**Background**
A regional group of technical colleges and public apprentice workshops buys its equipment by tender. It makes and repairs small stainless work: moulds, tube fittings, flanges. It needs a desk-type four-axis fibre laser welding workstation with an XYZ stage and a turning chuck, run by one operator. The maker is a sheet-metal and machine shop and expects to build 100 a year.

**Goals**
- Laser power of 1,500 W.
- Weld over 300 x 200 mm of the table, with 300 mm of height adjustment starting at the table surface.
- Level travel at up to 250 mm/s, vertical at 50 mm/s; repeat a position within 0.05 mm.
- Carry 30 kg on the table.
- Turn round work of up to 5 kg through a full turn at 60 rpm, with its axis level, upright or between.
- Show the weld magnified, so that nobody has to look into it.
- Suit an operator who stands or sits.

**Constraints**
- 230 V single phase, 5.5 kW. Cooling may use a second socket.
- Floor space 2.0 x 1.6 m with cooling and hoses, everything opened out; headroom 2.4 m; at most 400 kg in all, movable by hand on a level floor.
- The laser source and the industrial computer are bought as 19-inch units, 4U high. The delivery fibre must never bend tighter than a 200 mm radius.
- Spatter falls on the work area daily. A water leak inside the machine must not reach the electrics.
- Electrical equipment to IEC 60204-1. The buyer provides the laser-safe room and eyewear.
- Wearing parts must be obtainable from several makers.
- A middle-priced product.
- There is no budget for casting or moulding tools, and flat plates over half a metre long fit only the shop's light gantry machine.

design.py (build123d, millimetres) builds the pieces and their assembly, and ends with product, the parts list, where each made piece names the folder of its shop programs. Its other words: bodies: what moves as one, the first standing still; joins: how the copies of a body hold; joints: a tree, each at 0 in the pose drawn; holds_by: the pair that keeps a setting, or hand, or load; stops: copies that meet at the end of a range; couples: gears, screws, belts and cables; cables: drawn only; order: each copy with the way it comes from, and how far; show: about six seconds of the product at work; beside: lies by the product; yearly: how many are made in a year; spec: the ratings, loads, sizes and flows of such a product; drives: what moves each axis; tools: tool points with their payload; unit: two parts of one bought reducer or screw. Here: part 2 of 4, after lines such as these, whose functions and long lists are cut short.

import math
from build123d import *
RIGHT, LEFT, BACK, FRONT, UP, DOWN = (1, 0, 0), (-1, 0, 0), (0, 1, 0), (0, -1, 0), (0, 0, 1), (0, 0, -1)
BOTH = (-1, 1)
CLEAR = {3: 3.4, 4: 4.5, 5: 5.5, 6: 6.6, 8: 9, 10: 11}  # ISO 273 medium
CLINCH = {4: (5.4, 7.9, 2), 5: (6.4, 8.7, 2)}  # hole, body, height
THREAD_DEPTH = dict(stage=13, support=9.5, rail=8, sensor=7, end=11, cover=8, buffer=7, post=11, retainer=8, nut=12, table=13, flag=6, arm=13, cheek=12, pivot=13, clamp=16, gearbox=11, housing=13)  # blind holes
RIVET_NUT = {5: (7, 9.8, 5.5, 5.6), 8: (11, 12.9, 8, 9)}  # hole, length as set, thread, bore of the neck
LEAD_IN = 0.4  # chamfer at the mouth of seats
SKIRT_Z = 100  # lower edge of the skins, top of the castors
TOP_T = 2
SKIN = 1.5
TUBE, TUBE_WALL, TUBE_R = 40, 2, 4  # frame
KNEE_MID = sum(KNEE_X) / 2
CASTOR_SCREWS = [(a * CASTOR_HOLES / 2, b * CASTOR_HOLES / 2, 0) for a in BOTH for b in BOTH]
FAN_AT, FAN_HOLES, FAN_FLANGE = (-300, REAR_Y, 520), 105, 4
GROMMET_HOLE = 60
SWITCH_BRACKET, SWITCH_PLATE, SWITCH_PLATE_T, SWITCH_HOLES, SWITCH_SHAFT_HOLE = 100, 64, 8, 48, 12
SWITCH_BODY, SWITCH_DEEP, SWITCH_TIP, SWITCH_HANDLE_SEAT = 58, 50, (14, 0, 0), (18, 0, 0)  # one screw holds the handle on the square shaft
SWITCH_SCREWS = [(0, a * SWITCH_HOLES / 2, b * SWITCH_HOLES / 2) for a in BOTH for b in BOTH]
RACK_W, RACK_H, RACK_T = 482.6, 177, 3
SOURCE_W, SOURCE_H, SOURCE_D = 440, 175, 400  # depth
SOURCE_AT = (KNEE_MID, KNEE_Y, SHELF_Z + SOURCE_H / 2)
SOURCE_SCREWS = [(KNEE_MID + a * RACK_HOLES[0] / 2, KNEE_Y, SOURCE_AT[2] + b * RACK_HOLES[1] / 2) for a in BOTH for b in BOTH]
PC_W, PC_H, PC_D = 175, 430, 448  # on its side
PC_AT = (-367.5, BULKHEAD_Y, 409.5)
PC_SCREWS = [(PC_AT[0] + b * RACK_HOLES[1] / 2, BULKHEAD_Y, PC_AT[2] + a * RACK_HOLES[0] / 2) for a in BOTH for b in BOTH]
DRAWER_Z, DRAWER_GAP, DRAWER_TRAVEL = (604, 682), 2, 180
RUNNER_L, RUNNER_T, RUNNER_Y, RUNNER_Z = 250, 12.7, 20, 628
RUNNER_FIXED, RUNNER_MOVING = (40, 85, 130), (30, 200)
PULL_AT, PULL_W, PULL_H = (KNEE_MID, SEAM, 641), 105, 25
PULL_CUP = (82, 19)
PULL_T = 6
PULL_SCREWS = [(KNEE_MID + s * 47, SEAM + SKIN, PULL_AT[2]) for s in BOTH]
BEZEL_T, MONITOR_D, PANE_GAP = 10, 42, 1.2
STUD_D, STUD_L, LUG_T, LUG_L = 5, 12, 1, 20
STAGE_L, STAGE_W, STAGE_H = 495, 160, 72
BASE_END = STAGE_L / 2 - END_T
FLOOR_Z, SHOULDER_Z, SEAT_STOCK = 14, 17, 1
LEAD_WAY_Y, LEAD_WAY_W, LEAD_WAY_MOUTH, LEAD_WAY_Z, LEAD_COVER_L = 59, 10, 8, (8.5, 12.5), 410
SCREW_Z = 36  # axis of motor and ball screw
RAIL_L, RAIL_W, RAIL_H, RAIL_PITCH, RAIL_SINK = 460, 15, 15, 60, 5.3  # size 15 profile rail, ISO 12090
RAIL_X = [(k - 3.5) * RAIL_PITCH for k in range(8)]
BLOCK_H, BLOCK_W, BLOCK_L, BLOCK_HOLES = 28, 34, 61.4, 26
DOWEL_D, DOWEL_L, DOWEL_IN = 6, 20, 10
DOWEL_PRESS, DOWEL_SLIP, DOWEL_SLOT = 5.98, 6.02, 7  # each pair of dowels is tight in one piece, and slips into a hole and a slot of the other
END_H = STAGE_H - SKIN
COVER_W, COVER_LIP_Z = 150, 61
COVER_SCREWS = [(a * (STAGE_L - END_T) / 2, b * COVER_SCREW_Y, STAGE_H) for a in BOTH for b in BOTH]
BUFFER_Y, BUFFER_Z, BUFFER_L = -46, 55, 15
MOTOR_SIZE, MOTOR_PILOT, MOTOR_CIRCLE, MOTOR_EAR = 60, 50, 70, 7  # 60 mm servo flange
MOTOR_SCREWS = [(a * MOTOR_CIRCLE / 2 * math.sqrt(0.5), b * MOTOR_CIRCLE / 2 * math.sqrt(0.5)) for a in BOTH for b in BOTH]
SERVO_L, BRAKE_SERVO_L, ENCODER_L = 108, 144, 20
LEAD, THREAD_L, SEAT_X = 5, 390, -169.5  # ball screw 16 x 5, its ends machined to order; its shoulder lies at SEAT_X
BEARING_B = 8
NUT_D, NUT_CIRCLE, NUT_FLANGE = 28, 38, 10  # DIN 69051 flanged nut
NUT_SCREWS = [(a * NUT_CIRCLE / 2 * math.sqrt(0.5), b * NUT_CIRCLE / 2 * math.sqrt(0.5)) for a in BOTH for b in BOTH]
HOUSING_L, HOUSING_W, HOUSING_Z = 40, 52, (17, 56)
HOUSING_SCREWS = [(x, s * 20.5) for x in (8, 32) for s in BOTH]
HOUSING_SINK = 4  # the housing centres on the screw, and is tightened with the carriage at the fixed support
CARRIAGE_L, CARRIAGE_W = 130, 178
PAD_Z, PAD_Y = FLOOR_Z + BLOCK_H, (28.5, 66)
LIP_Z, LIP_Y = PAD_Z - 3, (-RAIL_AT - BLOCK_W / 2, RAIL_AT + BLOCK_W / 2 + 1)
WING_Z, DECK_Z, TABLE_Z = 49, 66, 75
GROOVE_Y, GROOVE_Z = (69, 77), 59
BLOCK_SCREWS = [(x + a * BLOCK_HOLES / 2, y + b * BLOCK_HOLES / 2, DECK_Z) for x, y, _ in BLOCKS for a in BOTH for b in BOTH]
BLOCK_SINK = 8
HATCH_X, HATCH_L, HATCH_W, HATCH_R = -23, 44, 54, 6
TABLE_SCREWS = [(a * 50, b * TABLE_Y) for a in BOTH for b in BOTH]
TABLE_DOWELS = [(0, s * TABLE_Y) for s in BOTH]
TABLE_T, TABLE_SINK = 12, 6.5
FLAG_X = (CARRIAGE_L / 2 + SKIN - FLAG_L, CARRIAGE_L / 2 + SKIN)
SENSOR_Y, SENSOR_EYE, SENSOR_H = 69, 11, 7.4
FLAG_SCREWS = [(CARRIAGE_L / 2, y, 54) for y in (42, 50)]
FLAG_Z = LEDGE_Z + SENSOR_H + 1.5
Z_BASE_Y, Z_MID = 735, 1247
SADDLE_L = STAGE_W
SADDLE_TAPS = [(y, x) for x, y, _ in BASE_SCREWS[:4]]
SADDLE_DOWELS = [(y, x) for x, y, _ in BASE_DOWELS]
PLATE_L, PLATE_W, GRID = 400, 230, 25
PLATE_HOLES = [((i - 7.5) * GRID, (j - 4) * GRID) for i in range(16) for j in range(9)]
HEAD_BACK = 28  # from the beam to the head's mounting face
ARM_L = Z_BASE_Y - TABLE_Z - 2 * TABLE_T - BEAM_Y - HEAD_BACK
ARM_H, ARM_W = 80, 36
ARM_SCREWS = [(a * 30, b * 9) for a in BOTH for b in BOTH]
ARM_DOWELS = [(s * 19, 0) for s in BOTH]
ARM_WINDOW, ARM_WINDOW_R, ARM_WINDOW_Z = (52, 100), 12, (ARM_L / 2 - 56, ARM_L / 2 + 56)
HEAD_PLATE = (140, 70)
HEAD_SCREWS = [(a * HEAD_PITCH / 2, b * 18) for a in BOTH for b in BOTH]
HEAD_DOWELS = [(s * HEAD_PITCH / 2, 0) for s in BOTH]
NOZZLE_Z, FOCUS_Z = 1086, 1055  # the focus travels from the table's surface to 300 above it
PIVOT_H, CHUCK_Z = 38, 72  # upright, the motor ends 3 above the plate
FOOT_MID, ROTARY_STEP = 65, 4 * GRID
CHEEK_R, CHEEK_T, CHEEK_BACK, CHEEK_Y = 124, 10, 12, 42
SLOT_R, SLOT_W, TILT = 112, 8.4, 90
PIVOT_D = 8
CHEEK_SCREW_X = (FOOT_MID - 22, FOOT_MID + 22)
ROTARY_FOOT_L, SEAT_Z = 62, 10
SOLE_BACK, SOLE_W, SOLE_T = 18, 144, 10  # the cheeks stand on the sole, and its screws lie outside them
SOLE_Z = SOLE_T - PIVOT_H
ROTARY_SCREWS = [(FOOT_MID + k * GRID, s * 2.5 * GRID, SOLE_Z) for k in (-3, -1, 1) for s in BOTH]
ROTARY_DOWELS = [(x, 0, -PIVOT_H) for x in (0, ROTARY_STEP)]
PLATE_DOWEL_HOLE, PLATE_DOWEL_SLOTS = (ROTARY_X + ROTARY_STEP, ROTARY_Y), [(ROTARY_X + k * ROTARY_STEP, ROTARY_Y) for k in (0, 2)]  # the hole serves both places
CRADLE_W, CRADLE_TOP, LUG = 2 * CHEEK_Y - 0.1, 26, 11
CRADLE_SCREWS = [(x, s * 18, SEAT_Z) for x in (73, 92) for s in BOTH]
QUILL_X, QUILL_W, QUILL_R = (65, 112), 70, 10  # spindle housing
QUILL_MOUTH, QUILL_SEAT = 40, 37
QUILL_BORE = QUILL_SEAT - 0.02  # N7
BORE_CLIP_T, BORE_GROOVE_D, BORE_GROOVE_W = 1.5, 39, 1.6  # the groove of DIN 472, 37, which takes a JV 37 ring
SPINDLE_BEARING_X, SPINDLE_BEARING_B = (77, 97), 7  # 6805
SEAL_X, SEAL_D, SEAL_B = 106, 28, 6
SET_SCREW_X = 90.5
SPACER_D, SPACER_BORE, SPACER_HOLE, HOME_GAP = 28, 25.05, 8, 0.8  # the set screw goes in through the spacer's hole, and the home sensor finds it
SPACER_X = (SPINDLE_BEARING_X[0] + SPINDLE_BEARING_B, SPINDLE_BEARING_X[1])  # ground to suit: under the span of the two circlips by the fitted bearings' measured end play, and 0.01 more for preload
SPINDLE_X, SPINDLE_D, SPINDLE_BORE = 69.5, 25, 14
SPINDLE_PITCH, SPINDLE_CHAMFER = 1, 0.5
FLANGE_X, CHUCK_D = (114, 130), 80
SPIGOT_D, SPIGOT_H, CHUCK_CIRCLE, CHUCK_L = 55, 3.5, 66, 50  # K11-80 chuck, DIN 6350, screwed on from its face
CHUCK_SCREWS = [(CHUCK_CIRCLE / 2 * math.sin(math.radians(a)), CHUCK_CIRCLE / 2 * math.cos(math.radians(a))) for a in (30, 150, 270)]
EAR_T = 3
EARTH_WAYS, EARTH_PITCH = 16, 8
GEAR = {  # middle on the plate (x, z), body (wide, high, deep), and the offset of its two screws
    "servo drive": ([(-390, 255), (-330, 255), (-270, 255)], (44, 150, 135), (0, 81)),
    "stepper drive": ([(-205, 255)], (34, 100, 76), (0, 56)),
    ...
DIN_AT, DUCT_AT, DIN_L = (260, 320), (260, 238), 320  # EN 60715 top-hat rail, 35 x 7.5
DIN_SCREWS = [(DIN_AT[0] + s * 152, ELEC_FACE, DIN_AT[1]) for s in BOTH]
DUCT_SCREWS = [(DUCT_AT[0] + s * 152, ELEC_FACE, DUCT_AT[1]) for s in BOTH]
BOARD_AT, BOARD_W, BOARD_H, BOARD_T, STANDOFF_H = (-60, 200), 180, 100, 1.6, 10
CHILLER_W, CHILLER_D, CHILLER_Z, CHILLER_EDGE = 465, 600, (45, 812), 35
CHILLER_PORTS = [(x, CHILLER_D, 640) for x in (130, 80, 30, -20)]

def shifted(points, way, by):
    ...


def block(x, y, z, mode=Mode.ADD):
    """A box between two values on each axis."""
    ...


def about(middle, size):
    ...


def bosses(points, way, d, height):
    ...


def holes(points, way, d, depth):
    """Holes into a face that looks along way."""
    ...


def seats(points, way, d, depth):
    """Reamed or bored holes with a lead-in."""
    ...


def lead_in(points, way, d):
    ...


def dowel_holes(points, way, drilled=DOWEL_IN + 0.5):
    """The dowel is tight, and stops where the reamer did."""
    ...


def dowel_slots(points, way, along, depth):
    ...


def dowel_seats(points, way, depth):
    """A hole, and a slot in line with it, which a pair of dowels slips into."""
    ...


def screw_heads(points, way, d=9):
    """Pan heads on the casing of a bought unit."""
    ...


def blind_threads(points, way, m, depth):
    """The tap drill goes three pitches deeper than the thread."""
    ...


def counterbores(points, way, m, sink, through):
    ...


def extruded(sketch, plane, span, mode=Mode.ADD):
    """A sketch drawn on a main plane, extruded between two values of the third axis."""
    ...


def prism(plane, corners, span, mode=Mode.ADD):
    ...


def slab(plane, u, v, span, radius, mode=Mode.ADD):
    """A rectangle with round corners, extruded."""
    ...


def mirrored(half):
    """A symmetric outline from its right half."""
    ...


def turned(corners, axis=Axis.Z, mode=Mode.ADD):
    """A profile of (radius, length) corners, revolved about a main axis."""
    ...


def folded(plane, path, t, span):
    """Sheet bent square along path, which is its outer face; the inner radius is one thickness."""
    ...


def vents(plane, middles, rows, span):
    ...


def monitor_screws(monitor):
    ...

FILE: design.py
NUT_TAPS = [(HOUSING_L, y, SCREW_Z + z) for y, z in NUT_SCREWS]
HOUSING_TAPS = [(x, y, HOUSING_Z[1]) for x, y in HOUSING_SCREWS]


def make_nut_housing():
    with BuildPart() as housing:
        block((0, HOUSING_L), about(0, HOUSING_W), HOUSING_Z)
        seats([(HOUSING_L, 0, SCREW_Z)], RIGHT, NUT_D, HOUSING_L)
        blind_threads(NUT_TAPS, RIGHT, 5, THREAD_DEPTH["nut"])
        blind_threads(HOUSING_TAPS, UP, 5, THREAD_DEPTH["nut"])
    return housing.part


CARRIAGE_TAPS = [(x, y, TABLE_Z) for x, y in TABLE_SCREWS]
CARRIAGE_DOWELS = [(x, y, TABLE_Z) for x, y in TABLE_DOWELS]
HOUSING_HOLES = [(x, y, DECK_Z) for x, y in HOUSING_SCREWS]


def make_carriage():
    half = [(PAD_Y[0], HOUSING_Z[1]), (PAD_Y[0], LIP_Z), (PAD_Y[1], LIP_Z), (PAD_Y[1], WING_Z), (CARRIAGE_W / 2, WING_Z), (CARRIAGE_W / 2, TABLE_Z),
            (GROOVE_Y[1], TABLE_Z), (GROOVE_Y[1], GROOVE_Z), (GROOVE_Y[0], GROOVE_Z), (GROOVE_Y[0], DECK_Z)]
    with BuildPart() as carriage:
        prism(Plane.YZ, mirrored(half), about(0, CARRIAGE_L))
        block(about(0, CARRIAGE_L), LIP_Y, (LIP_Z, PAD_Z), Mode.SUBTRACT)
        slab(Plane.XY, about(HATCH_X, HATCH_L), about(0, HATCH_W), (HOUSING_Z[1], DECK_Z), HATCH_R, Mode.SUBTRACT)
        counterbores(BLOCK_SCREWS, UP, 4, BLOCK_SINK, DECK_Z - PAD_Z)
        counterbores(HOUSING_HOLES, UP, 5, HOUSING_SINK, DECK_Z - HOUSING_Z[1])
        blind_threads(CARRIAGE_TAPS, UP, 6, THREAD_DEPTH["table"])
        dowel_holes(CARRIAGE_DOWELS, UP)
        blind_threads(FLAG_SCREWS, RIGHT, 3, THREAD_DEPTH["flag"])
    return carriage.part


def make_stage_cover():  # with the end plate off, it slides out under the table
    y = COVER_W / 2
    with BuildPart() as cover:
        folded(Plane.YZ, [(-y, COVER_LIP_Z), (-y, STAGE_H), (y, STAGE_H), (y, COVER_LIP_Z)], SKIN, (1 - BASE_END, BASE_END - 1))
        block(about(0, STAGE_L), about(0, COVER_W - 4 * SKIN), (END_H, STAGE_H))
        holes(COVER_SCREWS, UP, CLEAR[4], SKIN)
    return cover.part


def make_sensor_flag():
    face, (_, first, z), (left, right) = CARRIAGE_L / 2, FLAG_SCREWS[0], about(SENSOR_Y - 0.5, 7)
    with BuildPart() as flag:
        folded(Plane.XZ, [(FLAG_X[0], FLAG_Z), (FLAG_X[1], FLAG_Z), (FLAG_X[1], z + 4)], SKIN, (left, right))
        block((face, FLAG_X[1]), (first - 5, right), about(z, 10))
        holes(FLAG_SCREWS, LEFT, CLEAR[3], SKIN)
    return flag.part


# ---- Tables on the three carriages: z = 0 lies on the carriage
def on_table(points):
    return [(x, y, TABLE_T) for x, y in points]


def under_table(points):
    return [(x, y, 0) for x, y in points]


def table_blank(length, width):
    slab(Plane.XY, about(0, length), about(0, width), (0, TABLE_T), 3)
    counterbores(on_table(TABLE_SCREWS), UP, 6, TABLE_SINK, TABLE_T)
    dowel_seats(under_table(TABLE_DOWELS), DOWN, TABLE_T)


def make_saddle():
    with BuildPart() as saddle:
        table_blank(SADDLE_L, CARRIAGE_W + 2)
        holes(on_table(SADDLE_TAPS), UP, 6, TABLE_T)
        dowel_holes(on_table(SADDLE_DOWELS), UP, TABLE_T)
    return saddle.part


def make_fixture_plate():
    with BuildPart() as plate:
        table_blank(PLATE_L, PLATE_W)
        holes(on_table(PLATE_HOLES), UP, 6, TABLE_T)
        seats(on_table([PLATE_DOWEL_HOLE]), UP, DOWEL_SLIP, TABLE_T)
        dowel_slots(on_table(PLATE_DOWEL_SLOTS), UP, RIGHT, TABLE_T)
    return plate.part


def make_z_saddle():
    with BuildPart() as saddle:
        table_blank(CARRIAGE_L, CARRIAGE_W + 2)
        counterbores(under_table(ARM_SCREWS), DOWN, 6, TABLE_SINK, TABLE_T)
        dowel_seats(on_table(ARM_DOWELS), UP, TABLE_T)
    return saddle.part


ARM_TAPS, ARM_DOWEL_HOLES = ({DOWN: [(x, y, 0) for x, y in pattern], UP: [(x, y, ARM_L) for x, y in pattern]} for pattern in (ARM_SCREWS, ARM_DOWELS))


def make_arm():
    with BuildPart() as arm:
        block(about(0, ARM_H), about(0, ARM_W), (0, ARM_L))
        for z in ARM_WINDOW_Z:
            slab(Plane.XZ, about(0, ARM_WINDOW[0]), about(z, ARM_WINDOW[1]), about(0, ARM_W), ARM_WINDOW_R, Mode.SUBTRACT)
        for way, points in ARM_TAPS.items():
            blind_threads(points, way, 6, THREAD_DEPTH["arm"])
            dowel_holes(ARM_DOWEL_HOLES[way], way)
    return arm.part


def make_head_plate():
    with BuildPart() as plate:
        slab(Plane.XY, about(0, HEAD_PLATE[0]), about(0, HEAD_PLATE[1]), (0, TABLE_T), 6)
        counterbores(on_table(ARM_SCREWS), UP, 6, TABLE_SINK, TABLE_T)
        holes(on_table(HEAD_SCREWS), UP, CLEAR[5], TABLE_T)
        dowel_seats(under_table(ARM_DOWELS), DOWN, TABLE_T)
        dowel_holes(on_table(HEAD_DOWELS), UP, TABLE_T)
    return plate.part


# ---- Rotary unit
ROTARY_FOOT_TAPS = {way: [(x, way[1] * CHEEK_Y, 0) for x in CHEEK_SCREW_X] for way in (FRONT, BACK)}
CRADLE_TAPS = {way: [(x, way[1] * CRADLE_W / 2, 0) for x in (0, SLOT_R)] for way in (FRONT, BACK)}
QUILL_TAPS = [(x, y, CRADLE_TOP) for x, y, _ in CRADLE_SCREWS]
GEARBOX_TAPS = [(QUILL_X[0], y, CHUCK_Z + z) for y, z in MOTOR_SCREWS]
BORE_CLIP_X = (SPINDLE_BEARING_X[0] + SPINDLE_BEARING_B, SPINDLE_BEARING_X[1] - BORE_CLIP_T)  # the outer rings lie against them
BORE_GROOVES = [(x, 0, CHUCK_Z) for x in (BORE_CLIP_X[0] + BORE_CLIP_T - BORE_GROOVE_W, BORE_CLIP_X[1])]
HOME_AT = (SET_SCREW_X, 0, CHUCK_Z + QUILL_W / 2)


def make_rotary_foot():
    with BuildPart() as foot:
        slab(Plane.XY, (-SOLE_BACK, CHEEK_R), about(0, SOLE_W), (-PIVOT_H, SOLE_Z), 3)
        block(about(FOOT_MID, ROTARY_FOOT_L), (-CHEEK_Y, CHEEK_Y), (SOLE_Z, SEAT_Z))
        holes(ROTARY_SCREWS, UP, CLEAR[6], SOLE_T)
        seats(ROTARY_DOWELS, DOWN, DOWEL_PRESS, SOLE_T)
        for way, points in ROTARY_FOOT_TAPS.items():
            blind_threads(points, way, 6, THREAD_DEPTH["cheek"])
    return foot.part


def make_cheek():
    with BuildPart() as cheek:
        with BuildSketch(Plane.XZ):
            with BuildLine():
                Polyline((0, CHEEK_R), (-CHEEK_BACK, CHEEK_R), (-CHEEK_BACK, SOLE_Z), (CHEEK_R, SOLE_Z), (CHEEK_R, 0))
                CenterArc((0, 0), CHEEK_R, 0, 90)
            make_face()
            SlotArc(Edge.make_circle(SLOT_R, start_angle=0, end_angle=TILT), SLOT_W, mode=Mode.SUBTRACT)
        extrude(amount=CHEEK_T)
        seats([(0, -CHEEK_T, 0)], FRONT, PIVOT_D, CHEEK_T)
        holes([(x, -CHEEK_T, 0) for x in CHEEK_SCREW_X], FRONT, CLEAR[6], CHEEK_T)
    return cheek.part


def make_cradle():
    with BuildPart() as cradle:
        with BuildSketch(Plane.XZ) as side:
            Polygon((-LUG, CRADLE_TOP), (-LUG, -LUG), (LUG, -LUG), (LUG, SEAT_Z), (SLOT_R - LUG, SEAT_Z), (SLOT_R - LUG, -LUG), (SLOT_R + LUG, -LUG), (SLOT_R + LUG, CRADLE_TOP), align=None)
        extrude(amount=CRADLE_W / 2, both=True)
        counterbores(CRADLE_SCREWS, DOWN, 6, TABLE_SINK, CRADLE_TOP - SEAT_Z)
        for way, (pivot, clamp) in CRADLE_TAPS.items():
            blind_threads([pivot], way, 6, THREAD_DEPTH["pivot"])
            blind_threads([clamp], way, 8, THREAD_DEPTH["clamp"])
    return cradle.part


def make_spindle_housing():
    (rear, nose), top = QUILL_X, CHUCK_Z + QUILL_W / 2
    with BuildPart() as housing:
        block(QUILL_X, about(0, QUILL_W), (CRADLE_TOP, top))
        fillet(housing.edges().filter_by(Axis.X).group_by(Axis.Z)[-1], QUILL_R)
        seats([(nose, 0, CHUCK_Z)], RIGHT, QUILL_BORE, nose - rear)
        seats([(rear, 0, CHUCK_Z)], LEFT, QUILL_MOUTH, SPINDLE_BEARING_X[0] - rear)  # gearbox pilot and room for the lock nut
        holes(BORE_GROOVES, LEFT, BORE_GROOVE_D, BORE_GROOVE_W)
        blind_threads(GEARBOX_TAPS, LEFT, 5, THREAD_DEPTH["gearbox"])
        blind_threads(QUILL_TAPS, DOWN, 6, THREAD_DEPTH["housing"])
        holes([HOME_AT], UP, 8, QUILL_W / 2)  # M8 x 1 for the home sensor; the set screw goes in through it
    return housing.part


SPINDLE_SHOULDER = SPINDLE_BEARING_X[1] + SPINDLE_BEARING_B
SPINDLE_NOSE = FLANGE_X[1] + SPIGOT_H
SPINDLE_RELIEF = (SPINDLE_BEARING_X[0] - 1.5, SPINDLE_BEARING_X[0] + 0.5, 23.4)
FLANGE_TAPS = [(FLANGE_X[1], y, z) for y, z in CHUCK_SCREWS]


def make_spindle():
    c, r, seal, rim, spigot, bore = SPINDLE_CHAMFER, SPINDLE_D / 2, SEAL_D / 2, CHUCK_D / 2, SPIGOT_D / 2 - 0.01, SPINDLE_BORE / 2
    start, end, root = SPINDLE_RELIEF
    with BuildPart() as spindle:
        turned([(bore, SPINDLE_X), (r - 2 * c, SPINDLE_X), (r, SPINDLE_X + 2 * c), (r, start), (root / 2, start), (root / 2, end), (r, end), (r, SPINDLE_SHOULDER),
                (seal - c, SPINDLE_SHOULDER), (seal, SPINDLE_SHOULDER + 2 * c), (seal, FLANGE_X[0]), (rim - c, FLANGE_X[0]), (rim, FLANGE_X[0] + c), (rim, FLANGE_X[1] - c), (rim - c, FLANGE_X[1]),
                (spigot, FLANGE_X[1]), (spigot, SPINDLE_NOSE - c), (spigot - c, SPINDLE_NOSE), (bore, SPINDLE_NOSE)], Axis.X)
        lead_in([(SPINDLE_X, 0, 0)], LEFT, SPINDLE_BORE)
        holes(FLANGE_TAPS, RIGHT, 6, FLANGE_X[1] - FLANGE_X[0])
        holes([(SET_SCREW_X, 0, r)], UP, 5, r)
    return spindle.part


SPACER_HOLE_AT = (SET_SCREW_X, 0, SPACER_D / 2)


def make_spindle_spacer():  # the lock nut clamps both inner rings and this against the spindle's shoulder
    (rear, front), bore, r = SPACER_X, SPACER_BORE / 2, SPACER_D / 2
    with BuildPart() as spacer:
        turned([(bore, rear), (r, rear), (r, front), (bore, front)], Axis.X)
        holes([SPACER_HOLE_AT], UP, SPACER_HOLE, r)
    return spacer.part


# ---- Bought: fasteners
def make_cap_screw(m, length):  # ISO 4762
    head, key = {3: (5.5, 2.5), 4: (7, 3), 5: (8.5, 4), 6: (10, 5), 8: (13, 6), 10: (16, 8)}[m]
    c = m / 10
    with BuildPart() as screw:
        turned([(0, -length), (m / 2 - c, -length), (m / 2, c - length), (m / 2, 0), (head / 2, 0), (head / 2, m - c), (head / 2 - c, m), (0, m)])
        hexagon(key, (0.45 * m, m), Mode.SUBTRACT)
    return screw.part


def make_button_screw(m, length):  # ISO 7380
    head, high, key = {3: (5.7, 1.65, 2), 4: (7.6, 2.2, 2.5), 5: (9.5, 2.75, 3), 6: (10.5, 3.3, 4)}[m]
    c = m / 10
    with BuildPart() as screw:
        with BuildSketch(Plane.XZ):
            with BuildLine():
                Polyline((key * 0.62, high), (0, high), (0, -length), (m / 2 - c, -length), (m / 2, c - length), (m / 2, 0), (head / 2, 0), (head / 2, 0.15 * high))
                RadiusArc((key * 0.62, high), (head / 2, 0.15 * high), 0.7 * head)
            make_face()
        revolve(axis=Axis.Z)
        hexagon(key, (0.3 * high, high), Mode.SUBTRACT)
    return screw.part


def hexagon(flats, span, mode=Mode.ADD):
    with BuildSketch() as outline:
        RegularPolygon(flats / 2, 6, major_radius=False)
    extruded(outline.sketch, Plane.XY, span, mode)


def make_nut(m, flats, high):
    with BuildPart() as nut:
        hexagon(flats, (0, high))
        holes([(0, 0, high)], UP, m, high)
    return nut.part


def make_ring(bore, outside, wide):
    """Washers, bearing rings and seals."""
    with BuildPart() as ring:
        turned([(bore / 2, 0), (outside / 2, 0), (outside / 2, wide), (bore / 2, wide)])
    return ring.part


def make_bearing(bore, outside, wide):
    split = bore + 0.33 * (outside - bore)
    return make_ring(bore, split, wide), make_outer_ring(split + 0.1, outside, wide)


def make_outer_ring(bore, outside, wide):
    land = outside / 2 - 0.3 * (outside - bore)
    with BuildPart() as ring:  # balls and shields lie back from the ring's faces
        turned([(bore / 2, 0.3), (land, 0.3), (land, 0), (outside / 2, 0), (outside / 2, wide), (land, wide), (land, wide - 0.3), (bore / 2, wide - 0.3)])
    return ring.part


def make_clinch_nut(m):
    hole, body, high = CLINCH[m]
    with BuildPart() as nut:
        turned([(m / 2, -0.9), (hole / 2, -0.9), (hole / 2, 0), (body / 2, 0), (body / 2, high), (m / 2, high)])
    return nut.part


def make_rivet_nut(m):
    hole, length, thread, neck = RIVET_NUT[m]
    r, collar = hole / 2, 0.675 * hole
    with BuildPart() as nut:
        turned([(m / 2, -length), (r, -length), (r, -TUBE_WALL - 1.4), (collar, -TUBE_WALL - 1.4), (collar, -TUBE_WALL), (r, -TUBE_WALL), (r, -LEAD_IN), (r + LEAD_IN, 0),
                (neck / 2, 0), (neck / 2, thread - length), (m / 2, thread - length)])
    return nut.part


def make_lock_nut(m):  # ISO 10511
    flats, steel, high = {3: (5.5, 2.4, 4), 4: (7, 3.2, 5), 5: (8, 4.7, 6.2)}[m]
    with BuildPart() as nut:
        hexagon(flats, (0, steel))
        bosses([(0, 0, 0)], UP, flats - 0.4, high)
        holes([(0, 0, high)], UP, m, high)
    return nut.part


def make_flange_nut():  # DIN 6923, M5
    with BuildPart() as nut:
        turned([(0, 0), (5.9, 0), (5.9, 1), (4, 1.8), (0, 1.8)])
        hexagon(8, (0, 5))
        holes([(0, 0, 5)], UP, STUD_D, 5)
    return nut.part


def make_clinch_stud():
    r = STUD_D / 2
    with BuildPart() as stud:
        turned([(0, 0), (r, 0), (r, STUD_L - 0.6), (r - 0.6, STUD_L), (0, STUD_L)])
    return stud.part


def make_earth_lug():
    with BuildPart() as lug:
        bosses([(0, 0, 0)], UP, 9.5, LUG_T)
        block((0, LUG_L), about(0, 4), (0, LUG_T))
        bosses([(LUG_L, 0, 3.2)], LEFT, 6, 11)
        holes([(0, 0, LUG_T)], UP, STUD_D + 0.3, LUG_T)
    return lug.part


def make_dowel():
    r = DOWEL_D / 2
    with BuildPart() as pin:
        turned([(0, 0), (r - 0.6, 0), (r, 0.6), (r, DOWEL_L - 0.6), (r - 0.6, DOWEL_L), (0, DOWEL_L)])
    return pin.part


def make_set_screw(m, length):  # ISO 4026
    c = 0.12 * m
    with BuildPart() as screw:
        turned([(0, -length), (m / 2 - c, -length), (m / 2, c - length), (m / 2, 0), (0, 0)])
        hexagon(m / 2, (-0.4 * length, 0), Mode.SUBTRACT)
    return screw.part


def make_pivot_screw():  # ISO 7379, 8 x 10, M6
    r, grip = PIVOT_D / 2 - 0.02, CHEEK_T + 0.15
    with BuildPart() as screw:
        turned([(0, -11), (2.4, -11), (3, -10.4), (3, 0), (r, 0), (r, grip), (6.5, grip), (6.5, grip + 5), (6, grip + 5.5), (0, grip + 5.5)])
        hexagon(4, (grip + 2, grip + 5.5), Mode.SUBTRACT)
    return screw.part


def make_standoff():
    with BuildPart() as post:
        hexagon(5.5, (0, STANDOFF_H))
        bosses([(0, 0, 0)], DOWN, 3, 5)
        holes([(0, 0, STANDOFF_H)], UP, 3, 7)
    return post.part


def make_gland(thread, flats, bore, high):
    """Glands, bulkhead fittings and sensor sockets: a hexagon on the panel, a thread through it."""
    with BuildPart() as gland:
        turned([(bore / 2, -10), (thread / 2, -10), (thread / 2, 0), (flats / 2 - 1, 0), (flats / 2 - 1, high - 4), (flats / 2 - 3, high), (bore / 2, high)])
        hexagon(flats, (0, 5))
        holes([(0, 0, high)], UP, bore, high)
    return gland.part


def make_signal_socket():  # GX16; its flange lies behind the panel
    with BuildPart() as socket:
        turned([(0, -7.5), (8, -7.5), (8, -2.5), (9.5, -2.5), (9.5, 0), (8, 0), (8, 11.5), (6.6, 11.5), (6.6, 2), (0, 2)])
    return socket.part


def make_grommet():
    r = GROMMET_HOLE / 2
    with BuildPart() as grommet:
        turned([(r - 4, 2), (r + 3, 2), (r + 4, 0), (r, 0), (r, -TOP_T), (r + 1.5, -TOP_T), (r, -TOP_T - 3), (r - 4, -TOP_T - 3)])
    return grommet.part


# ---- Bought: guides and drives of the stages
def rail_section(play):
    w, waist = RAIL_W / 2 + play, 5.5 + play
    return mirrored([(w, -play), (w, 6.75), (waist, 8.7), (waist, 10.2), (w, 12), (w, 14.25 + play), (w - 0.75, RAIL_H + play)])


def make_profile_rail():
    with BuildPart() as rail:
        prism(Plane.YZ, rail_section(0), about(0, RAIL_L))
        holes([(x, 0, RAIL_H) for x in RAIL_X], UP, CLEAR[4], RAIL_H)
        holes([(x, 0, RAIL_H) for x in RAIL_X], UP, 7.5, RAIL_SINK)
    return rail.part


BLOCK_TAPS = [(a * BLOCK_HOLES / 2, b * BLOCK_HOLES / 2, BLOCK_H) for a in BOTH for b in BOTH]


def make_rail_block():
    with BuildPart() as runner:
        block(about(0, 39.4), about(0, BLOCK_W), (4.3, BLOCK_H))
        block(about(0, BLOCK_L), about(0, BLOCK_W - 1), (4.3, BLOCK_H - 1.2))  # end caps with wipers
        prism(Plane.YZ, rail_section(0.1), about(0, BLOCK_L), Mode.SUBTRACT)
        holes(BLOCK_TAPS, UP, 4, 5)
    return runner.part


def make_ball_screw():
    end = THREAD_L + BEARING_B
    with BuildPart() as screw:
        turned([(0, -45), (4.5, -45), (5, -44.5), (5, -30), (6, -30), (6, 0), (7.6, 0), (8, 0.4), (8, THREAD_L - 1), (7, THREAD_L), (5, THREAD_L),
                (5, end), (4.8, end), (4.8, end + 1.1), (5, end + 1.1), (5, end + 2.5), (4.5, end + 3), (0, end + 3)], Axis.X)
    return screw.part


def make_ball_nut():
    r = NUT_D / 2 - 0.01
    with BuildPart() as nut:
        turned([(8, 0), (r - 0.8, 0), (r, 0.8), (r, HOUSING_L), (24, HOUSING_L), (24, HOUSING_L + NUT_FLANGE), (8, HOUSING_L + NUT_FLANGE)], Axis.X)
        block((0, HOUSING_L + NUT_FLANGE), about(0, 48), about(0, 40), Mode.INTERSECT)
        holes([(HOUSING_L, y, z) for y, z in NUT_SCREWS], LEFT, CLEAR[5], NUT_FLANGE)
    return nut.part


def make_screw_lock_nut():
    with BuildPart() as nut:
        hexagon(19, (4, 12))
        bosses([(0, 0, 0)], UP, 16.5, 4)
        holes([(0, 0, 12)], UP, 12, 12)
    return nut.part


def make_circlip():  # DIN 471, 10 x 1
    with BuildPart() as clip:
        turned([(4.8, 0), (6.8, 0), (6.8, 1), (4.8, 1)])
        block((0, 8), about(0, 1.5), (0, 1), Mode.SUBTRACT)
    return clip.part


def make_bore_circlip():  # JV 37 x 1.5: its lugs point into the groove, and its round inside clears the spacer and the inner ring
    r = BORE_GROOVE_D / 2
    with BuildPart() as clip:
        turned([(r - 3.6, 0), (r, 0), (r, BORE_CLIP_T), (r - 3.6, BORE_CLIP_T)])
        block((0, r), about(0, 8), (0, BORE_CLIP_T), Mode.SUBTRACT)
    return clip.part


def make_coupling():
    with BuildPart() as coupling:
        turned([(7, 0), (15, 0), (15, 12), (12, 12), (12, 20), (15, 20), (15, 32), (5, 32), (5, 17), (7, 17)], Axis.X)
        for x in ((0, 10), (22, 32)):
            block(x, about(0, 1), (0, 15), Mode.SUBTRACT)  # the clamp hubs' slits
            holes([(sum(x) / 2, 15, 10.5)], BACK, 5.5, 11)
    return coupling.part


def motor_section(span, size=MOTOR_SIZE):
    """A square motor body with a channel at each corner for the screws and their key."""
    slab(Plane.YZ, about(0, size), about(0, size), span, 3)
    for y, z in MOTOR_SCREWS:
        slab(Plane.YZ, about(y * 1.2, 22), about(z * 1.2, 22), span, 6, Mode.SUBTRACT)


def motor_flange(pilot):
    slab(Plane.YZ, about(0, MOTOR_SIZE), about(0, MOTOR_SIZE), (-MOTOR_EAR, 0), 3)
    bosses([(0, 0, 0)], RIGHT, pilot - 0.02, 3)
    holes([(0, y, z) for y, z in MOTOR_SCREWS], RIGHT, CLEAR[5], MOTOR_EAR)


def make_servo_flange():
    with BuildPart() as flange:
        motor_section((-12, -MOTOR_EAR))
        motor_flange(MOTOR_PILOT)
        holes([(3, 0, 0)], RIGHT, 14.1, 15)
    return flange.part

def make_servo_stator(length):
    with BuildPart() as stator:
        motor_section((-length, -12))
        holes([(-12, 0, 0)], RIGHT, 33, 80)
        holes([(-12, 0, 0)], RIGHT, 10.1, length)
        block((18 - length, 40 - length), (MOTOR_SIZE / 2, MOTOR_SIZE / 2 + 12), about(0, 20))  # keyed power socket
    return stator.part


def make_servo_encoder():
    with BuildPart() as cap:
        motor_section((-ENCODER_L, 0))
        holes([(0, 0, 0)], RIGHT, 36, ENCODER_L - 6)
        block((2 - ENCODER_L, -2), (MOTOR_SIZE / 2, MOTOR_SIZE / 2 + 10), about(0, 16))  # keyed encoder socket
    return cap.part


def make_servo_rotor(length):
    with BuildPart() as rotor:
        turned([(0, -length - 8), (5, -length - 8), (5, -91.5), (16, -91.5), (16, -12.5), (7, -12.5), (7, 29.5), (6.5, 30), (0, 30)], Axis.X)
    return rotor.part


def make_buffer():
    with BuildPart() as buffer:
        turned([(0, -5.5), (2, -5.5), (2, 0), (7.5, 0), (7.5, BUFFER_L - 2), (5.5, BUFFER_L), (0, BUFFER_L)])
    return buffer.part


def make_lead_cover():  # its barbs snap under the lips of the groove
    cap, leg, lip = LEAD_WAY_W / 2, LEAD_WAY_MOUTH / 2, LEAD_WAY_Z[1] - FLOOR_Z
    with BuildPart() as strip:
        prism(Plane.YZ, mirrored([(cap, 0.8), (cap, 0), (leg, 0), (leg, lip), (leg + 0.4, lip), (leg - 0.2, lip - 0.9), (leg - 0.6, lip - 0.9), (leg - 0.6, 0)]), about(0, LEAD_COVER_L))
    return strip.part


def make_limit_sensor():
    with BuildPart() as sensor:
        block((-8, SENSOR_EYE + 4), about(0, 7.6), (0, SENSOR_H))
        block(about(0, 7), about(0, 7.6), (4, SENSOR_H), Mode.SUBTRACT)
        holes([(0, 0, 4)], UP, 3.2, 4)
    return sensor.part


# ---- Bought: rotary drive and chuck; x = 0 is the gearbox's mounting face
GEARBOX_L, STEPPER_L, STEPPER_CAP, STEPPER_SIZE = 44, 42, 14, 56.4  # NEMA 23, 56 long with its end cap
SHAFT_FLAT = 6


def make_gearbox_housing():
    with BuildPart() as housing:
        bosses([(0, 0, 0)], LEFT, 56, GEARBOX_L)
        motor_flange(QUILL_MOUTH)
        holes([(-GEARBOX_L, 0, 0)], LEFT, 44, GEARBOX_L - 12)  # ring gear
        holes([(3, 0, 0)], RIGHT, SPINDLE_BORE + 0.1, 15)
    return housing.part


def make_gearbox_carrier():
    with BuildPart() as carrier:
        turned([(4.5, 6 - GEARBOX_L), (21.5, 6 - GEARBOX_L), (21.5, -12.2), (6.99, -12.2), (6.99, 30.5), (6.5, 31), (0, 31), (0, -22), (4.5, -22)], Axis.X)
        block((12, 31), about(0, 14), (SHAFT_FLAT, 8), Mode.SUBTRACT)
    return carrier.part


def make_stepper_stator():
    with BuildPart() as stator:
        motor_section((-STEPPER_L, 0), STEPPER_SIZE)
        holes([(-STEPPER_L, 0, 0)], LEFT, 39, STEPPER_L - 4)
        holes([(0, 0, 0)], RIGHT, 8.1, 4)
    return stator.part


def make_stepper_end_cap():
    with BuildPart() as cap:
        motor_section((-STEPPER_CAP, 0), STEPPER_SIZE)
        holes([(0, 0, 0)], RIGHT, 8.1, 8)
        block((1 - STEPPER_CAP, -1), about(0, 20), (STEPPER_SIZE / 2, STEPPER_SIZE / 2 + 6))  # keyed socket
    return cap.part


def make_stepper_rotor():
    with BuildPart() as rotor:  # its shaft ends in the sun gear
        turned([(0, -STEPPER_L - 6), (4, -STEPPER_L - 6), (4, 0.3 - STEPPER_L), (19, 0.3 - STEPPER_L), (19, -4.3), (4, -4.3), (4, 21), (0, 21)], Axis.X)
    return rotor.part


CHUCK_HOLES = [(CHUCK_L, y, z) for y, z in CHUCK_SCREWS]


def make_chuck_body():
    r = CHUCK_D / 2
    with BuildPart() as chuck:
        turned([(8, 4), (SPIGOT_D / 2, 4), (SPIGOT_D / 2, 0), (r - 1, 0), (r, 1), (r, CHUCK_L - 1.5), (r - 1.5, CHUCK_L), (8, CHUCK_L)], Axis.X)
        holes(CHUCK_HOLES, RIGHT, CLEAR[6], CHUCK_L)
        holes(CHUCK_HOLES, RIGHT, 10.5, TABLE_SINK)
        for a in (0, 120, 240):
            with Locations(Rot(a, 0, 0)):
                block((CHUCK_L - 12, CHUCK_L), about(0, 12), (0, r), Mode.SUBTRACT)
            with Locations(Rot(a + 60, 0, 0)):  # the key's square sockets
                holes([(26, 0, r)], UP, 15, 2)
                block(about(26, 8), about(0, 8), (r - 10, r), Mode.SUBTRACT)
    return chuck.part


def make_chuck_jaw():
    with BuildPart() as jaw:
        prism(Plane.XZ, [(-12, 5), (22, 5), (22, 16), (15, 16), (15, 27), (8, 27), (8, 38), (-12, 38)], about(0, 12))
        chamfer(jaw.edges().filter_by(Axis.X).group_by(Axis.Z)[0], 4)
    return jaw.part


def make_spindle_nut():
    with BuildPart() as nut:
        turned([(SPINDLE_D / 2, 0), (14.3, 0), (18, 2), (18, 7), (SPINDLE_D / 2, 7)])
        with PolarLocations(15.4, 4):  # a pin wrench reaches these down the bore
            holes([(0, 0, 7)], UP, 3, 4)
    return nut.part


HOME_IN = (QUILL_W - SPACER_D) / 2 - HOME_GAP


def make_home_sensor():
    with BuildPart() as sensor:
        turned([(0, -HOME_IN), (4, -HOME_IN), (4, 4), (3, 4), (3, 8), (0, 8)])
        hexagon(12, (0, 3))
    return sensor.part


HEAD_Z = dict(nozzle=NOZZLE_Z, curtain=1127, focus=1169, splitter=1274, centring=1332, collimator=1390, plug=1502, boot=1538, fibre=1660)
BEAM_BORE, LENS_D = 26, 30
CAMERA_X, CAMERA_Z = 66, (1382, 1432)
HEAD_TAPS, HEAD_DOWEL_SEATS = ([(y, HEAD_BACK, Z_MID + x) for x, y in pattern] for pattern in (HEAD_SCREWS, HEAD_DOWELS))


def head_block(size, low, high):
    slab(Plane.XY, about(0, size), (-size / 2, HEAD_BACK), (low, high), 4)
    holes([(0, 0, high)], UP, LENS_D, high - low)


def make_head_nozzle():
    z, top = HEAD_Z["nozzle"], HEAD_Z["curtain"]
    with BuildPart() as nozzle:
        turned([(4, z), (7, z), (17, z + 16), (18, z + 18), (18, z + 30), (15, z + 30), (15, top), (11, top), (11, z + 18)])
        bosses([(17, 0, z + 24)], RIGHT, 9, 16)  # argon inlet
    return nozzle.part


def make_head_air_curtain():
    low, high = HEAD_Z["curtain"], HEAD_Z["focus"]
    with BuildPart() as curtain:
        slab(Plane.XY, about(0, 36), about(0, 40), (low, high - 14), 4)
        slab(Plane.XY, about(0, 46), about(0, 46), (high - 14, high), 4)
        holes([(0, 0, high)], UP, BEAM_BORE - 4, high - low)
        block(about(0, 40), about(0, 24), (low + 6, high - 20), Mode.SUBTRACT)
    return curtain.part


def make_head_focus_block():
    low, high = HEAD_Z["focus"], HEAD_Z["splitter"]
    with BuildPart() as body:
        head_block(52, low, high)
        block(about(0, 40), (-30, -25), (low + 6, low + 22))  # drawer of the protective window
        bosses([(0, -26, low + 62)], FRONT, 26, 4)
        bosses([(x, -30, low + 14) for x in (-14, 14)], FRONT, 7, 5)
        bosses([(26, 0, low + 22)], RIGHT, 13, 18)  # water outlet
        bosses([(-26, 0, low + 70)], LEFT, 12, 14)  # water inlet
        holes([p for p in HEAD_TAPS if p[2] < high], BACK, 5, 10)
        seats(HEAD_DOWEL_SEATS[:1], BACK, DOWEL_SLIP, DOWEL_IN + 1)
    return body.part


def make_head_splitter_block():
    low, high = HEAD_Z["splitter"], HEAD_Z["centring"]
    with BuildPart() as body:
        head_block(56, low, high)
        holes([(28, 0, low + 25)], RIGHT, 20, 28)
        holes([p for p in HEAD_TAPS if p[2] > low], BACK, 5, 10)
        dowel_slots(HEAD_DOWEL_SEATS[1:], BACK, UP, DOWEL_IN + 1)
    return body.part


def make_head_centring_block():
    low, high = HEAD_Z["centring"], HEAD_Z["collimator"]
    with BuildPart() as body:
        head_block(50, low, high)
        bosses([(x, -25, high - 14) for x in (-13, 13)], FRONT, 13, 7)  # centring screws
        bosses([(-25, -8, low + 22), (-25, 12, low + 38), (-25, 12, low + 12)], LEFT, 11, 12)  # water ports
        bosses([(10, HEAD_BACK, low + 30)], BACK, 11, 10)  # water from the focus body
        bosses([(25, -14, low + 8), (25, -14, low + 44)], RIGHT, 11, 8)
    return body.part


def make_head_collimator():
    low, high = HEAD_Z["collimator"], HEAD_Z["plug"]
    with BuildPart() as barrel:
        turned([(LENS_D / 2, low), (24, low), (24, low + 14), (22, low + 16), (22, high - 14), (17, high - 12), (17, high - 10), (19, high - 10), (19, high - 1), (18, high), (8, high), (8, high - 30), (LENS_D / 2, high - 45)])
    return barrel.part


def make_fibre_plug():  # QBH
    low, high = HEAD_Z["plug"], HEAD_Z["boot"]
    with BuildPart() as plug:
        turned([(0, low - 30), (8, low - 30), (8, low), (17, low), (17, low + 9), (12, low + 9), (12, high), (0, high)])
        block(about(0, 40), about(0, 10), (high - 18, high - 6))
        bosses([(s * 16, 0, high - 6) for s in BOTH], UP, 8, 10)
    return plug.part


def make_fibre_boot():
    low, high = HEAD_Z["boot"], HEAD_Z["fibre"]
    with BuildPart() as boot:
        turned([(0, low), (9, low), (9, high - 30), (6, high), (0, high)])
    return boot.part


def make_lens(thick):
    r = LENS_D / 2
    with BuildPart() as lens:
        with BuildSketch(Plane.XZ):
            with BuildLine():
                Polyline((0, thick), (0, 0), (r, 0), (r, 2))
                RadiusArc((0, thick), (r, 2), (r * r + (thick - 2) ** 2) / (2 * (thick - 2)))
            make_face()
        revolve(axis=Axis.Z)
    return lens.part


def make_protective_window():
    with BuildPart() as window:
        bosses([(0, 0, 0)], UP, LENS_D, 2)
    return window.part


def make_beam_splitter():  # it rises toward the camera, and so turns the light from the weld into its tube
    with BuildPart() as mirror_glass:
        bosses([(0, 0, -20)], UP, LENS_D, 40)
        prism(Plane.XZ, [(-16, -17), (16, 15), (16, 18), (-16, -14)], about(0, LENS_D), Mode.INTERSECT)
    return mirror_glass.part


def make_camera_elbow():
    z = HEAD_Z["splitter"]
    with BuildPart() as elbow:
        prism(Plane.XZ, [(28, z + 4), (50, z + 4), (CAMERA_X + 19, z + 38), (CAMERA_X + 19, z + 56), (CAMERA_X - 19, z + 56), (CAMERA_X - 19, z + 46), (28, z + 46)], about(0, 38))
        bosses([(CAMERA_X, 0, z + 56)], UP, 34, 28)
        bosses([(CAMERA_X, 0, z + 84)], UP, 22, CAMERA_Z[0] - z - 84)
        bosses([(CAMERA_X, 0, z + 90)], UP, 28, 12)  # focus ring, with its lock screw
        bosses([(CAMERA_X - 6, -10, z + 96)], FRONT, 8, 10)
    return elbow.part


def make_camera():
    with BuildPart() as camera:
        slab(Plane.XY, about(CAMERA_X, 50), about(0, 44), CAMERA_Z, 3)
        for cap in ((CAMERA_Z[0], CAMERA_Z[0] + 7), (CAMERA_Z[1] - 5, CAMERA_Z[1])):
            slab(Plane.XY, about(CAMERA_X, 52), about(0, 46), cap, 4)
        bosses([(CAMERA_X + s * 10, 0, CAMERA_Z[1]) for s in BOTH], UP, 13, 10)
        bosses([(CAMERA_X + s * 10, 0, CAMERA_Z[1]) for s in BOTH], UP, 10, 26)  # power and video plugs
    return camera.part


LAMP_NECK = (-100, 62, 1247)
LAMP_WAY = Vector(0, 0, FOCUS_Z) - LAMP_NECK


def make_gooseneck():
    start = (-25, -8, HEAD_Z["centring"] + 8)
    with BuildPart() as neck:
        with BuildLine() as path:
            Spline(start, (-64, 10, 1350), (-108, 60, 1298), LAMP_NECK, tangents=(LEFT, LAMP_WAY))
        with BuildSketch(Plane(start, z_dir=LEFT)):
            Circle(3.5)
        sweep(path=path.line)
    return neck.part


def make_work_lamp():
    with BuildPart() as lamp:
        turned([(0, 0), (10, 0), (12, 3), (12, 26), (26, 34), (30, 42), (30, 56), (28.5, 56), (28.5, 58), (30, 58), (30, 74), (27, 74), (27, 70), (0, 70)])
    return lamp.part


# ---- Bought: rack units; the origin is the middle of the front's back face
def make_source_case():
    face = -RACK_T
    with BuildPart() as case:
        block(about(0, SOURCE_W), (0, SOURCE_D), about(0, SOURCE_H))
        block(about(0, RACK_W), (face, 0), about(0, RACK_H))
        holes([(x - SOURCE_AT[0], 0, z - SOURCE_AT[2]) for x, _, z in SOURCE_SCREWS], BACK, 7, RACK_T)
        with Locations(Plane.XZ * Pos(-140, 4)):
            with GridLocations(1, 12, 1, 11):
                Box(104, 5, 2 * RACK_T, mode=Mode.SUBTRACT)
        bosses([(97, face, z) for z in (-22, 0, 22)], FRONT, 5, 1.5)  # lamps
        bosses([(x, SOURCE_D, z) for x, z in SOURCE_PORTS.values()], BACK, 20, 14)
    return case.part


SOURCE_PORTS = dict(water_out=(-200, -50), water_in=(-160, -50), control=(-60, -50), mains=(110, -50), fibre=(195, 0))


def make_rack_handle(length):
    with BuildPart() as handle:
        slab(Plane.YZ, (-36, 30), about(0, length), about(0, 10), 14)
        slab(Plane.YZ, (-27, 30), about(0, length - 18), about(0, 10), 6, Mode.SUBTRACT)
        block(about(0, 10), (0, 30), about(0, length), Mode.SUBTRACT)
    return handle.part


def make_pane(w, h, t):
    """Screens, windows and lenses of displays: they stand on y = 0 and face the front."""
    with BuildPart() as pane:
        slab(Plane.XZ, about(0, w), about(0, h), (-t, 0), 1)
    return pane.part


def make_knob(d, high):
    with BuildPart() as knob:
        turned([(0, 0), (0.35 * d, 0), (0.35 * d, 0.4 * high), (d / 2, 0.4 * high), (d / 2, 0.85 * high), (0.4 * d, high), (0, high)])
    return knob.part


def make_source_key():
    with BuildPart() as key:
        bosses([(0, 0, 0)], FRONT, 24, 10)
        block(about(0, 2), (-30, -10), about(0, 18))
        block(about(0, 2), (-30, -22), (-62, 0))  # the spare key on its ring
    return key.part


def make_computer_case():
    face = -RACK_T
    with BuildPart() as case:
        block(about(0, PC_W), (0, PC_D), about(0, PC_H))
        block(about(0, RACK_H), (face, 0), about(0, RACK_W))
        holes([(x - PC_AT[0], 0, z - PC_AT[2]) for x, _, z in PC_SCREWS], BACK, 7, RACK_T)
        slab(Plane.XZ, (-62, 66), (-190, 195), (face - 4, face), 4)  # drive door
        with Locations(Plane.XZ.offset(2.5 - face) * Pos(0, -115)):
            with GridLocations(48, 10, 2, 11):
                Box(42, 5, 3, mode=Mode.SUBTRACT)
        bosses([(-50, face - 4, 82)], FRONT, 18, 5)
        block((-78, -65), (face - 2, face), (-165, -88))
        for z in PC_PORTS.values():
            block(about(30, 18), (PC_D, PC_D + 10), about(z, 30))
    return case.part


PC_PORTS = dict(motion=40, mains=80, keyboard=130, video=175)


def make_computer_window(corners):
    with BuildPart() as window:
        prism(Plane.XZ, corners, (-1, 0))
    return window.part


def make_monitor(monitor):
    (x, y, z), (w, h), body = monitor["at"], monitor["size"], monitor["body"]
    with BuildPart() as case:
        slab(Plane.XZ, about(0, w), about(0, h), (-BEZEL_T, 0), 6)
        chamfer(case.faces().sort_by(Axis.Y)[0].edges(), 1.5)
        slab(Plane.XZ, about(0, body[0]), about(0, body[1]), (0, MONITOR_D), 3)
        slab(Plane.XZ, about(0, monitor["screen"][0] + 2 * PANE_GAP), about(0, monitor["screen"][1] + 2 * PANE_GAP), (-BEZEL_T, 3 - BEZEL_T), 1, Mode.SUBTRACT)
        bosses([(monitor["lamp"][0], -BEZEL_T, monitor["lamp"][1])], FRONT, 5, 0.8)
        holes([(a - x, 0, b - z) for a, _, b in monitor_screws(monitor)], BACK, 4, 8)
    return case.part


def make_keyboard():
    with BuildPart() as keyboard:
        slab(Plane.XY, about(0, 440), about(0, 140), (0, 14), 6)
        for row in range(5):
            block(about(0, 416), about((row - 2) * 24, 19), (14, 20))
    return keyboard.part


# ---- Bought: controls, runners and castors
def make_button_body():
    with BuildPart() as body:
        turned([(0, -14), (11, -14), (11, 0), (14.75, 0), (14.75, 8), (13.5, 10), (6, 10), (6, 2), (0, 2)])
    return body.part


def make_button_cap():
    with BuildPart() as cap:
        turned([(0, 2), (6, 2), (6, 10), (12, 10), (12, 13), (10, 14), (0, 14)])
    return cap.part


def make_stop_head():
    with BuildPart() as head:
        turned([(0, 2), (6, 2), (6, 10), (11, 10), (11, 20), (20, 22), (20, 32), (17, 37), (9, 39), (0, 39)])
    return head.part


def make_selector_grip():
    with BuildPart() as grip:
        turned([(0, 2), (6, 2), (6, 10), (12, 10), (12, 15), (0, 15)])
        slab(Plane.XY, about(0, 28), about(0, 8), (15, 28), 3)
    return grip.part


def make_contact_block():
    with BuildPart() as contacts:
        bosses([(0, 0, 0)], UP, 29, 14)
        block(about(0, 28), about(0, 28), (14, 44))
        holes([(0, 0, 0)], DOWN, 22, 13)
    return contacts.part


def make_main_switch():  # x = 0 is the bracket's outer face
    with BuildPart() as switch:
        slab(Plane.YZ, about(0, SWITCH_BODY), about(0, SWITCH_BODY), (-TOP_T - SWITCH_DEEP, -TOP_T), 3)
        block((-TOP_T, SWITCH_TIP[0]), about(0, 6), about(0, 6))
        holes([SWITCH_TIP], RIGHT, 3, 10)
        holes(shifted(SWITCH_SCREWS, LEFT, TOP_T), RIGHT, 4, 8)
    return switch.part


def make_main_switch_plate():
    with BuildPart() as plate:
        slab(Plane.YZ, about(0, SWITCH_PLATE), about(0, SWITCH_PLATE), (0, SWITCH_PLATE_T), 4)
        holes(SWITCH_SCREWS, LEFT, CLEAR[4], SWITCH_PLATE_T)
        holes([(0, 0, 0)], LEFT, SWITCH_SHAFT_HOLE, SWITCH_PLATE_T)
    return plate.part


def make_main_switch_handle():
    with BuildPart() as handle:
        bosses([(0, 0, 0)], RIGHT, 52, 10)
        slab(Plane.YZ, about(0, 12), about(0, 50), (10, 28), 4)
        holes([(20, 6, z) for z in (-14, 14)], BACK, 8, 12)  # for padlocks
        block((0, SWITCH_TIP[0] - SWITCH_PLATE_T), about(0, 6.1), about(0, 6.1), Mode.SUBTRACT)
        holes([(28, 0, 0)], RIGHT, CLEAR[3], 28)
        holes([(28, 0, 0)], RIGHT, 7, 28 + SWITCH_PLATE_T - SWITCH_HANDLE_SEAT[0])
    return handle.part


def make_fixed_runner():  # x from the cabinet's wall
    with BuildPart() as runner:
        block((0, 10.5), (0, RUNNER_L), about(0, 35))
        block((4, 9), (0, RUNNER_L - 2), about(0, 30), Mode.SUBTRACT)
        block((9, 10.5), (0, RUNNER_L - 2), about(0, 22), Mode.SUBTRACT)
        for s in BOTH:  # pull-out stops
            block((4, 5.4), (RUNNER_L - DRAWER_TRAVEL - 9, RUNNER_L - DRAWER_TRAVEL - 6), about(s * 9, 6))
        holes([(0, y, 0) for y in RUNNER_FIXED], LEFT, 4, 4)
    return runner.part


def make_moving_runner():
    with BuildPart() as runner:
        block((5.6, 8.9), (0, RUNNER_L - 2), about(0, 29.8))
        block((8.9, RUNNER_T), (0, RUNNER_L - 2), about(0, 21))
        for s in BOTH:
            block((4.2, 5.6), (RUNNER_L - 6, RUNNER_L - 2), about(s * 9, 6))
        holes([(RUNNER_T, y, 0) for y in RUNNER_MOVING], RIGHT, 4, 6)
    return runner.part


def make_drawer_pull():
    with BuildPart() as pull:
        slab(Plane.XZ, about(0, PULL_W), about(0, PULL_H), (-PULL_T, 0), 2)
        block(about(0, PULL_CUP[0]), (0, 12), about(0, PULL_CUP[1]))
        slab(Plane.XZ, about(0, PULL_CUP[0] - 4), about(0, PULL_CUP[1] - 4), (-PULL_T, 10), 3, Mode.SUBTRACT)
        holes([(x - KNEE_MID, 0, 0) for x, _, _ in PULL_SCREWS], BACK, CLEAR[3], PULL_T)
    return pull.part


CASTOR_T, WHEEL_D, WHEEL_X, PAD_X = 7, 63, 30, -31


def make_castor_body():  # hangs from z = 0
    axle = WHEEL_D / 2 - SKIRT_Z
    with BuildPart() as body:
        slab(Plane.XY, about(0, 90), about(0, 90), (-CASTOR_T, 0), 8)
        bosses([(0, 0, -CASTOR_T)], DOWN, 72, 8)
        prism(Plane.XZ, [(-36, -15), (30, -15), (46, -40), (44, axle - 10), (18, axle - 14), (-4, -78), (-54, -78), (-56, -36)], about(0, 52))
        block((-3, 70), about(0, 30), (-SKIRT_Z, -32), Mode.SUBTRACT)
        block((-60, -8), about(0, 52), (-52, -34), Mode.SUBTRACT)  # window of the levelling wheel
        holes(CASTOR_SCREWS, UP, CLEAR[8], CASTOR_T)
        holes([(WHEEL_X, 26, axle)], BACK, 10, 52)
        holes([(PAD_X, 0, -78)], DOWN, 12, 56)
    return body.part


def make_wheel(d, wide):
    with BuildPart() as wheel:
        bosses([(0, -wide / 2, 0)], BACK, d, wide)
        fillet(wheel.edges().filter_by(GeomType.CIRCLE), 4)
        bosses([(0, -27, 0)], BACK, 10, 54)
    return wheel.part


def make_levelling_wheel():
    with BuildPart() as wheel:
        bosses([(0, 0, 0)], UP, 40, 18)
        with PolarLocations(21, 10):
            Cylinder(3, 40, mode=Mode.SUBTRACT)
        holes([(0, 0, 18)], UP, 12, 18)
    return wheel.part


def make_levelling_pad():
    with BuildPart() as pad:
        turned([(0, 0), (24, 0), (24, 9), (10, 14), (6, 14), (6, 68), (0, 68)])
    return pad.part


# ---- Bought: switchgear, z out of the electrical plate
def make_gear(kind):
    _, (w, h, deep), (dx, dz) = GEAR[kind]
    with BuildPart() as unit:
        block(about(0, w), about(0, h), (0, deep))
        block(about(0, max(2 * dx + 10, w)), about(0, max(2 * dz + 10, h)), (0, EAR_T))
        holes([(s * dx, s * dz, EAR_T) for s in BOTH], UP, CLEAR[4], EAR_T)
        if "drive" in kind:
            for k in (-1, 0, 1):  # three keyed sockets
                block(about(0, w - 16), about(k * h / 3, h / 5), (deep, deep + 10))
            for k in range(1, 6):
                block((w / 2 - 6, w / 2), about(0, h), about(k * deep / 6, 6), Mode.SUBTRACT)
        if kind == "supply":
            block((-w / 2, 16 - w / 2), about(0, h - 20), (deep - 10, deep), Mode.SUBTRACT)
            holes([(55, 0, deep)], UP, 56, 3)
        if kind == "earth bar":
            with GridLocations(EARTH_PITCH, 1, EARTH_WAYS, 1):
                holes([(0, 0, deep)], UP, 5, 7)
    return unit.part


def make_din_rail():
    with BuildPart() as rail:
        prism(Plane.YZ, mirrored([(13.5, 0), (13.5, 6.5), (17.5, 6.5), (17.5, 7.5), (12.5, 7.5), (12.5, 1)]), about(0, DIN_L))
        holes([(x - DIN_AT[0], 0, 1) for x, _, _ in DIN_SCREWS], UP, CLEAR[4], 1)
    return rail.part


def make_din_device(w, h, deep, ways=1):
    with BuildPart() as device:
        block(about(0, w), about(0, h), (4, deep - 16))
        block(about(0, w), about(0, h / 2), (deep - 16, deep))
        block(about(0, w), about(0, 35), (6.5, 7.5), Mode.SUBTRACT)  # its foot clips behind the rail's lips
        block(about(0, w), about(0, 34), (4, 6.5), Mode.SUBTRACT)
        for k in range(1, ways):
            block(about(w * (k / ways - 0.5), 0.8), about(0, h), (deep - 20, deep), Mode.SUBTRACT)
    return device.part


def make_duct():
    with BuildPart() as duct:
        prism(Plane.YZ, mirrored([(17, 0), (17, 40), (15, 40), (15, 2)]), about(0, DIN_L))
        with Locations((0, 0, 25)):
            with GridLocations(20, 1, 15, 1):
                Box(10, 34, 30, mode=Mode.SUBTRACT)
        holes([(x - DUCT_AT[0], 0, 2) for x, _, _ in DUCT_SCREWS], UP, CLEAR[4], 2)
    return duct.part


def fan_blades(hub, d, span, count):
    bosses([(0, 0, span[0])], UP, hub, span[1] - span[0])
    with Locations((0, 0, sum(span) / 2)):
        with PolarLocations((d + hub) / 4 - 3, count):
            Box((d - hub) / 2, d / 4, 2, rotation=(25, 0, 0))


def make_cabinet_fan():
    with BuildPart() as fan:
        bosses([(0, 0, 0)], UP, 119, 25)
        for z in (0, 25 - FAN_FLANGE):
            slab(Plane.XY, about(0, 120), about(0, 120), (z, z + FAN_FLANGE), 6)
        holes([(0, 0, 25)], UP, 115.6, 25)
        fan_blades(42, 108, (2, 25), 7)
        block(about(0, 118), about(0, 6), (23, 25))
        holes([(a * FAN_HOLES / 2, b * FAN_HOLES / 2, 0) for a in BOTH for b in BOTH], DOWN, 4.3, 25)
    return fan.part


# ---- Bought: chiller
CHILLER_X, CHILLER_Y = about(0, CHILLER_W), (0, CHILLER_D)


def inset(span, by=CHILLER_EDGE):
    return span[0] + by, span[1] - by


def make_chiller_frame():
    with BuildPart() as frame:
        block(CHILLER_X, CHILLER_Y, CHILLER_Z)
        fillet(frame.edges(), 5)
        block(inset(CHILLER_X), CHILLER_Y, inset(CHILLER_Z), Mode.SUBTRACT)
        block(CHILLER_X, inset(CHILLER_Y), inset(CHILLER_Z), Mode.SUBTRACT)
        block(inset(CHILLER_X), inset(CHILLER_Y), (CHILLER_Z[0] + CHILLER_EDGE, CHILLER_Z[1]), Mode.SUBTRACT)
    return frame.part


def make_chiller_door():
    with BuildPart() as door:
        block(inset(CHILLER_X), (-2, 10), inset(CHILLER_Z))
        slab(Plane.XZ, (-127, 48), (607, 721), (-6, 0), 4)
    return door.part


def make_chiller_side():
    with BuildPart() as side:
        block(about(0, 2), inset(CHILLER_Y), inset(CHILLER_Z))
        vents(Plane.YZ, [(y, 330) for y in (190, 300, 410)], 16, about(0, 2))
        for y in (130, 470):
            slab(Plane.YZ, about(y, 90), about(660, 26), about(0, 2), 4, Mode.SUBTRACT)  # hand holds
        screw_heads([(1, y, z) for y in inset(CHILLER_Y, 60) for z in inset(CHILLER_Z, 130)], RIGHT)
    return side.part


def make_chiller_back():
    with BuildPart() as back:
        block(inset(CHILLER_X), (CHILLER_D - 2, CHILLER_D), inset(CHILLER_Z))
        bosses(CHILLER_PORTS + [(-110, CHILLER_D, 200), (150, CHILLER_D, 200)], BACK, 22, 22)  # hoses, cord and drain
    return back.part
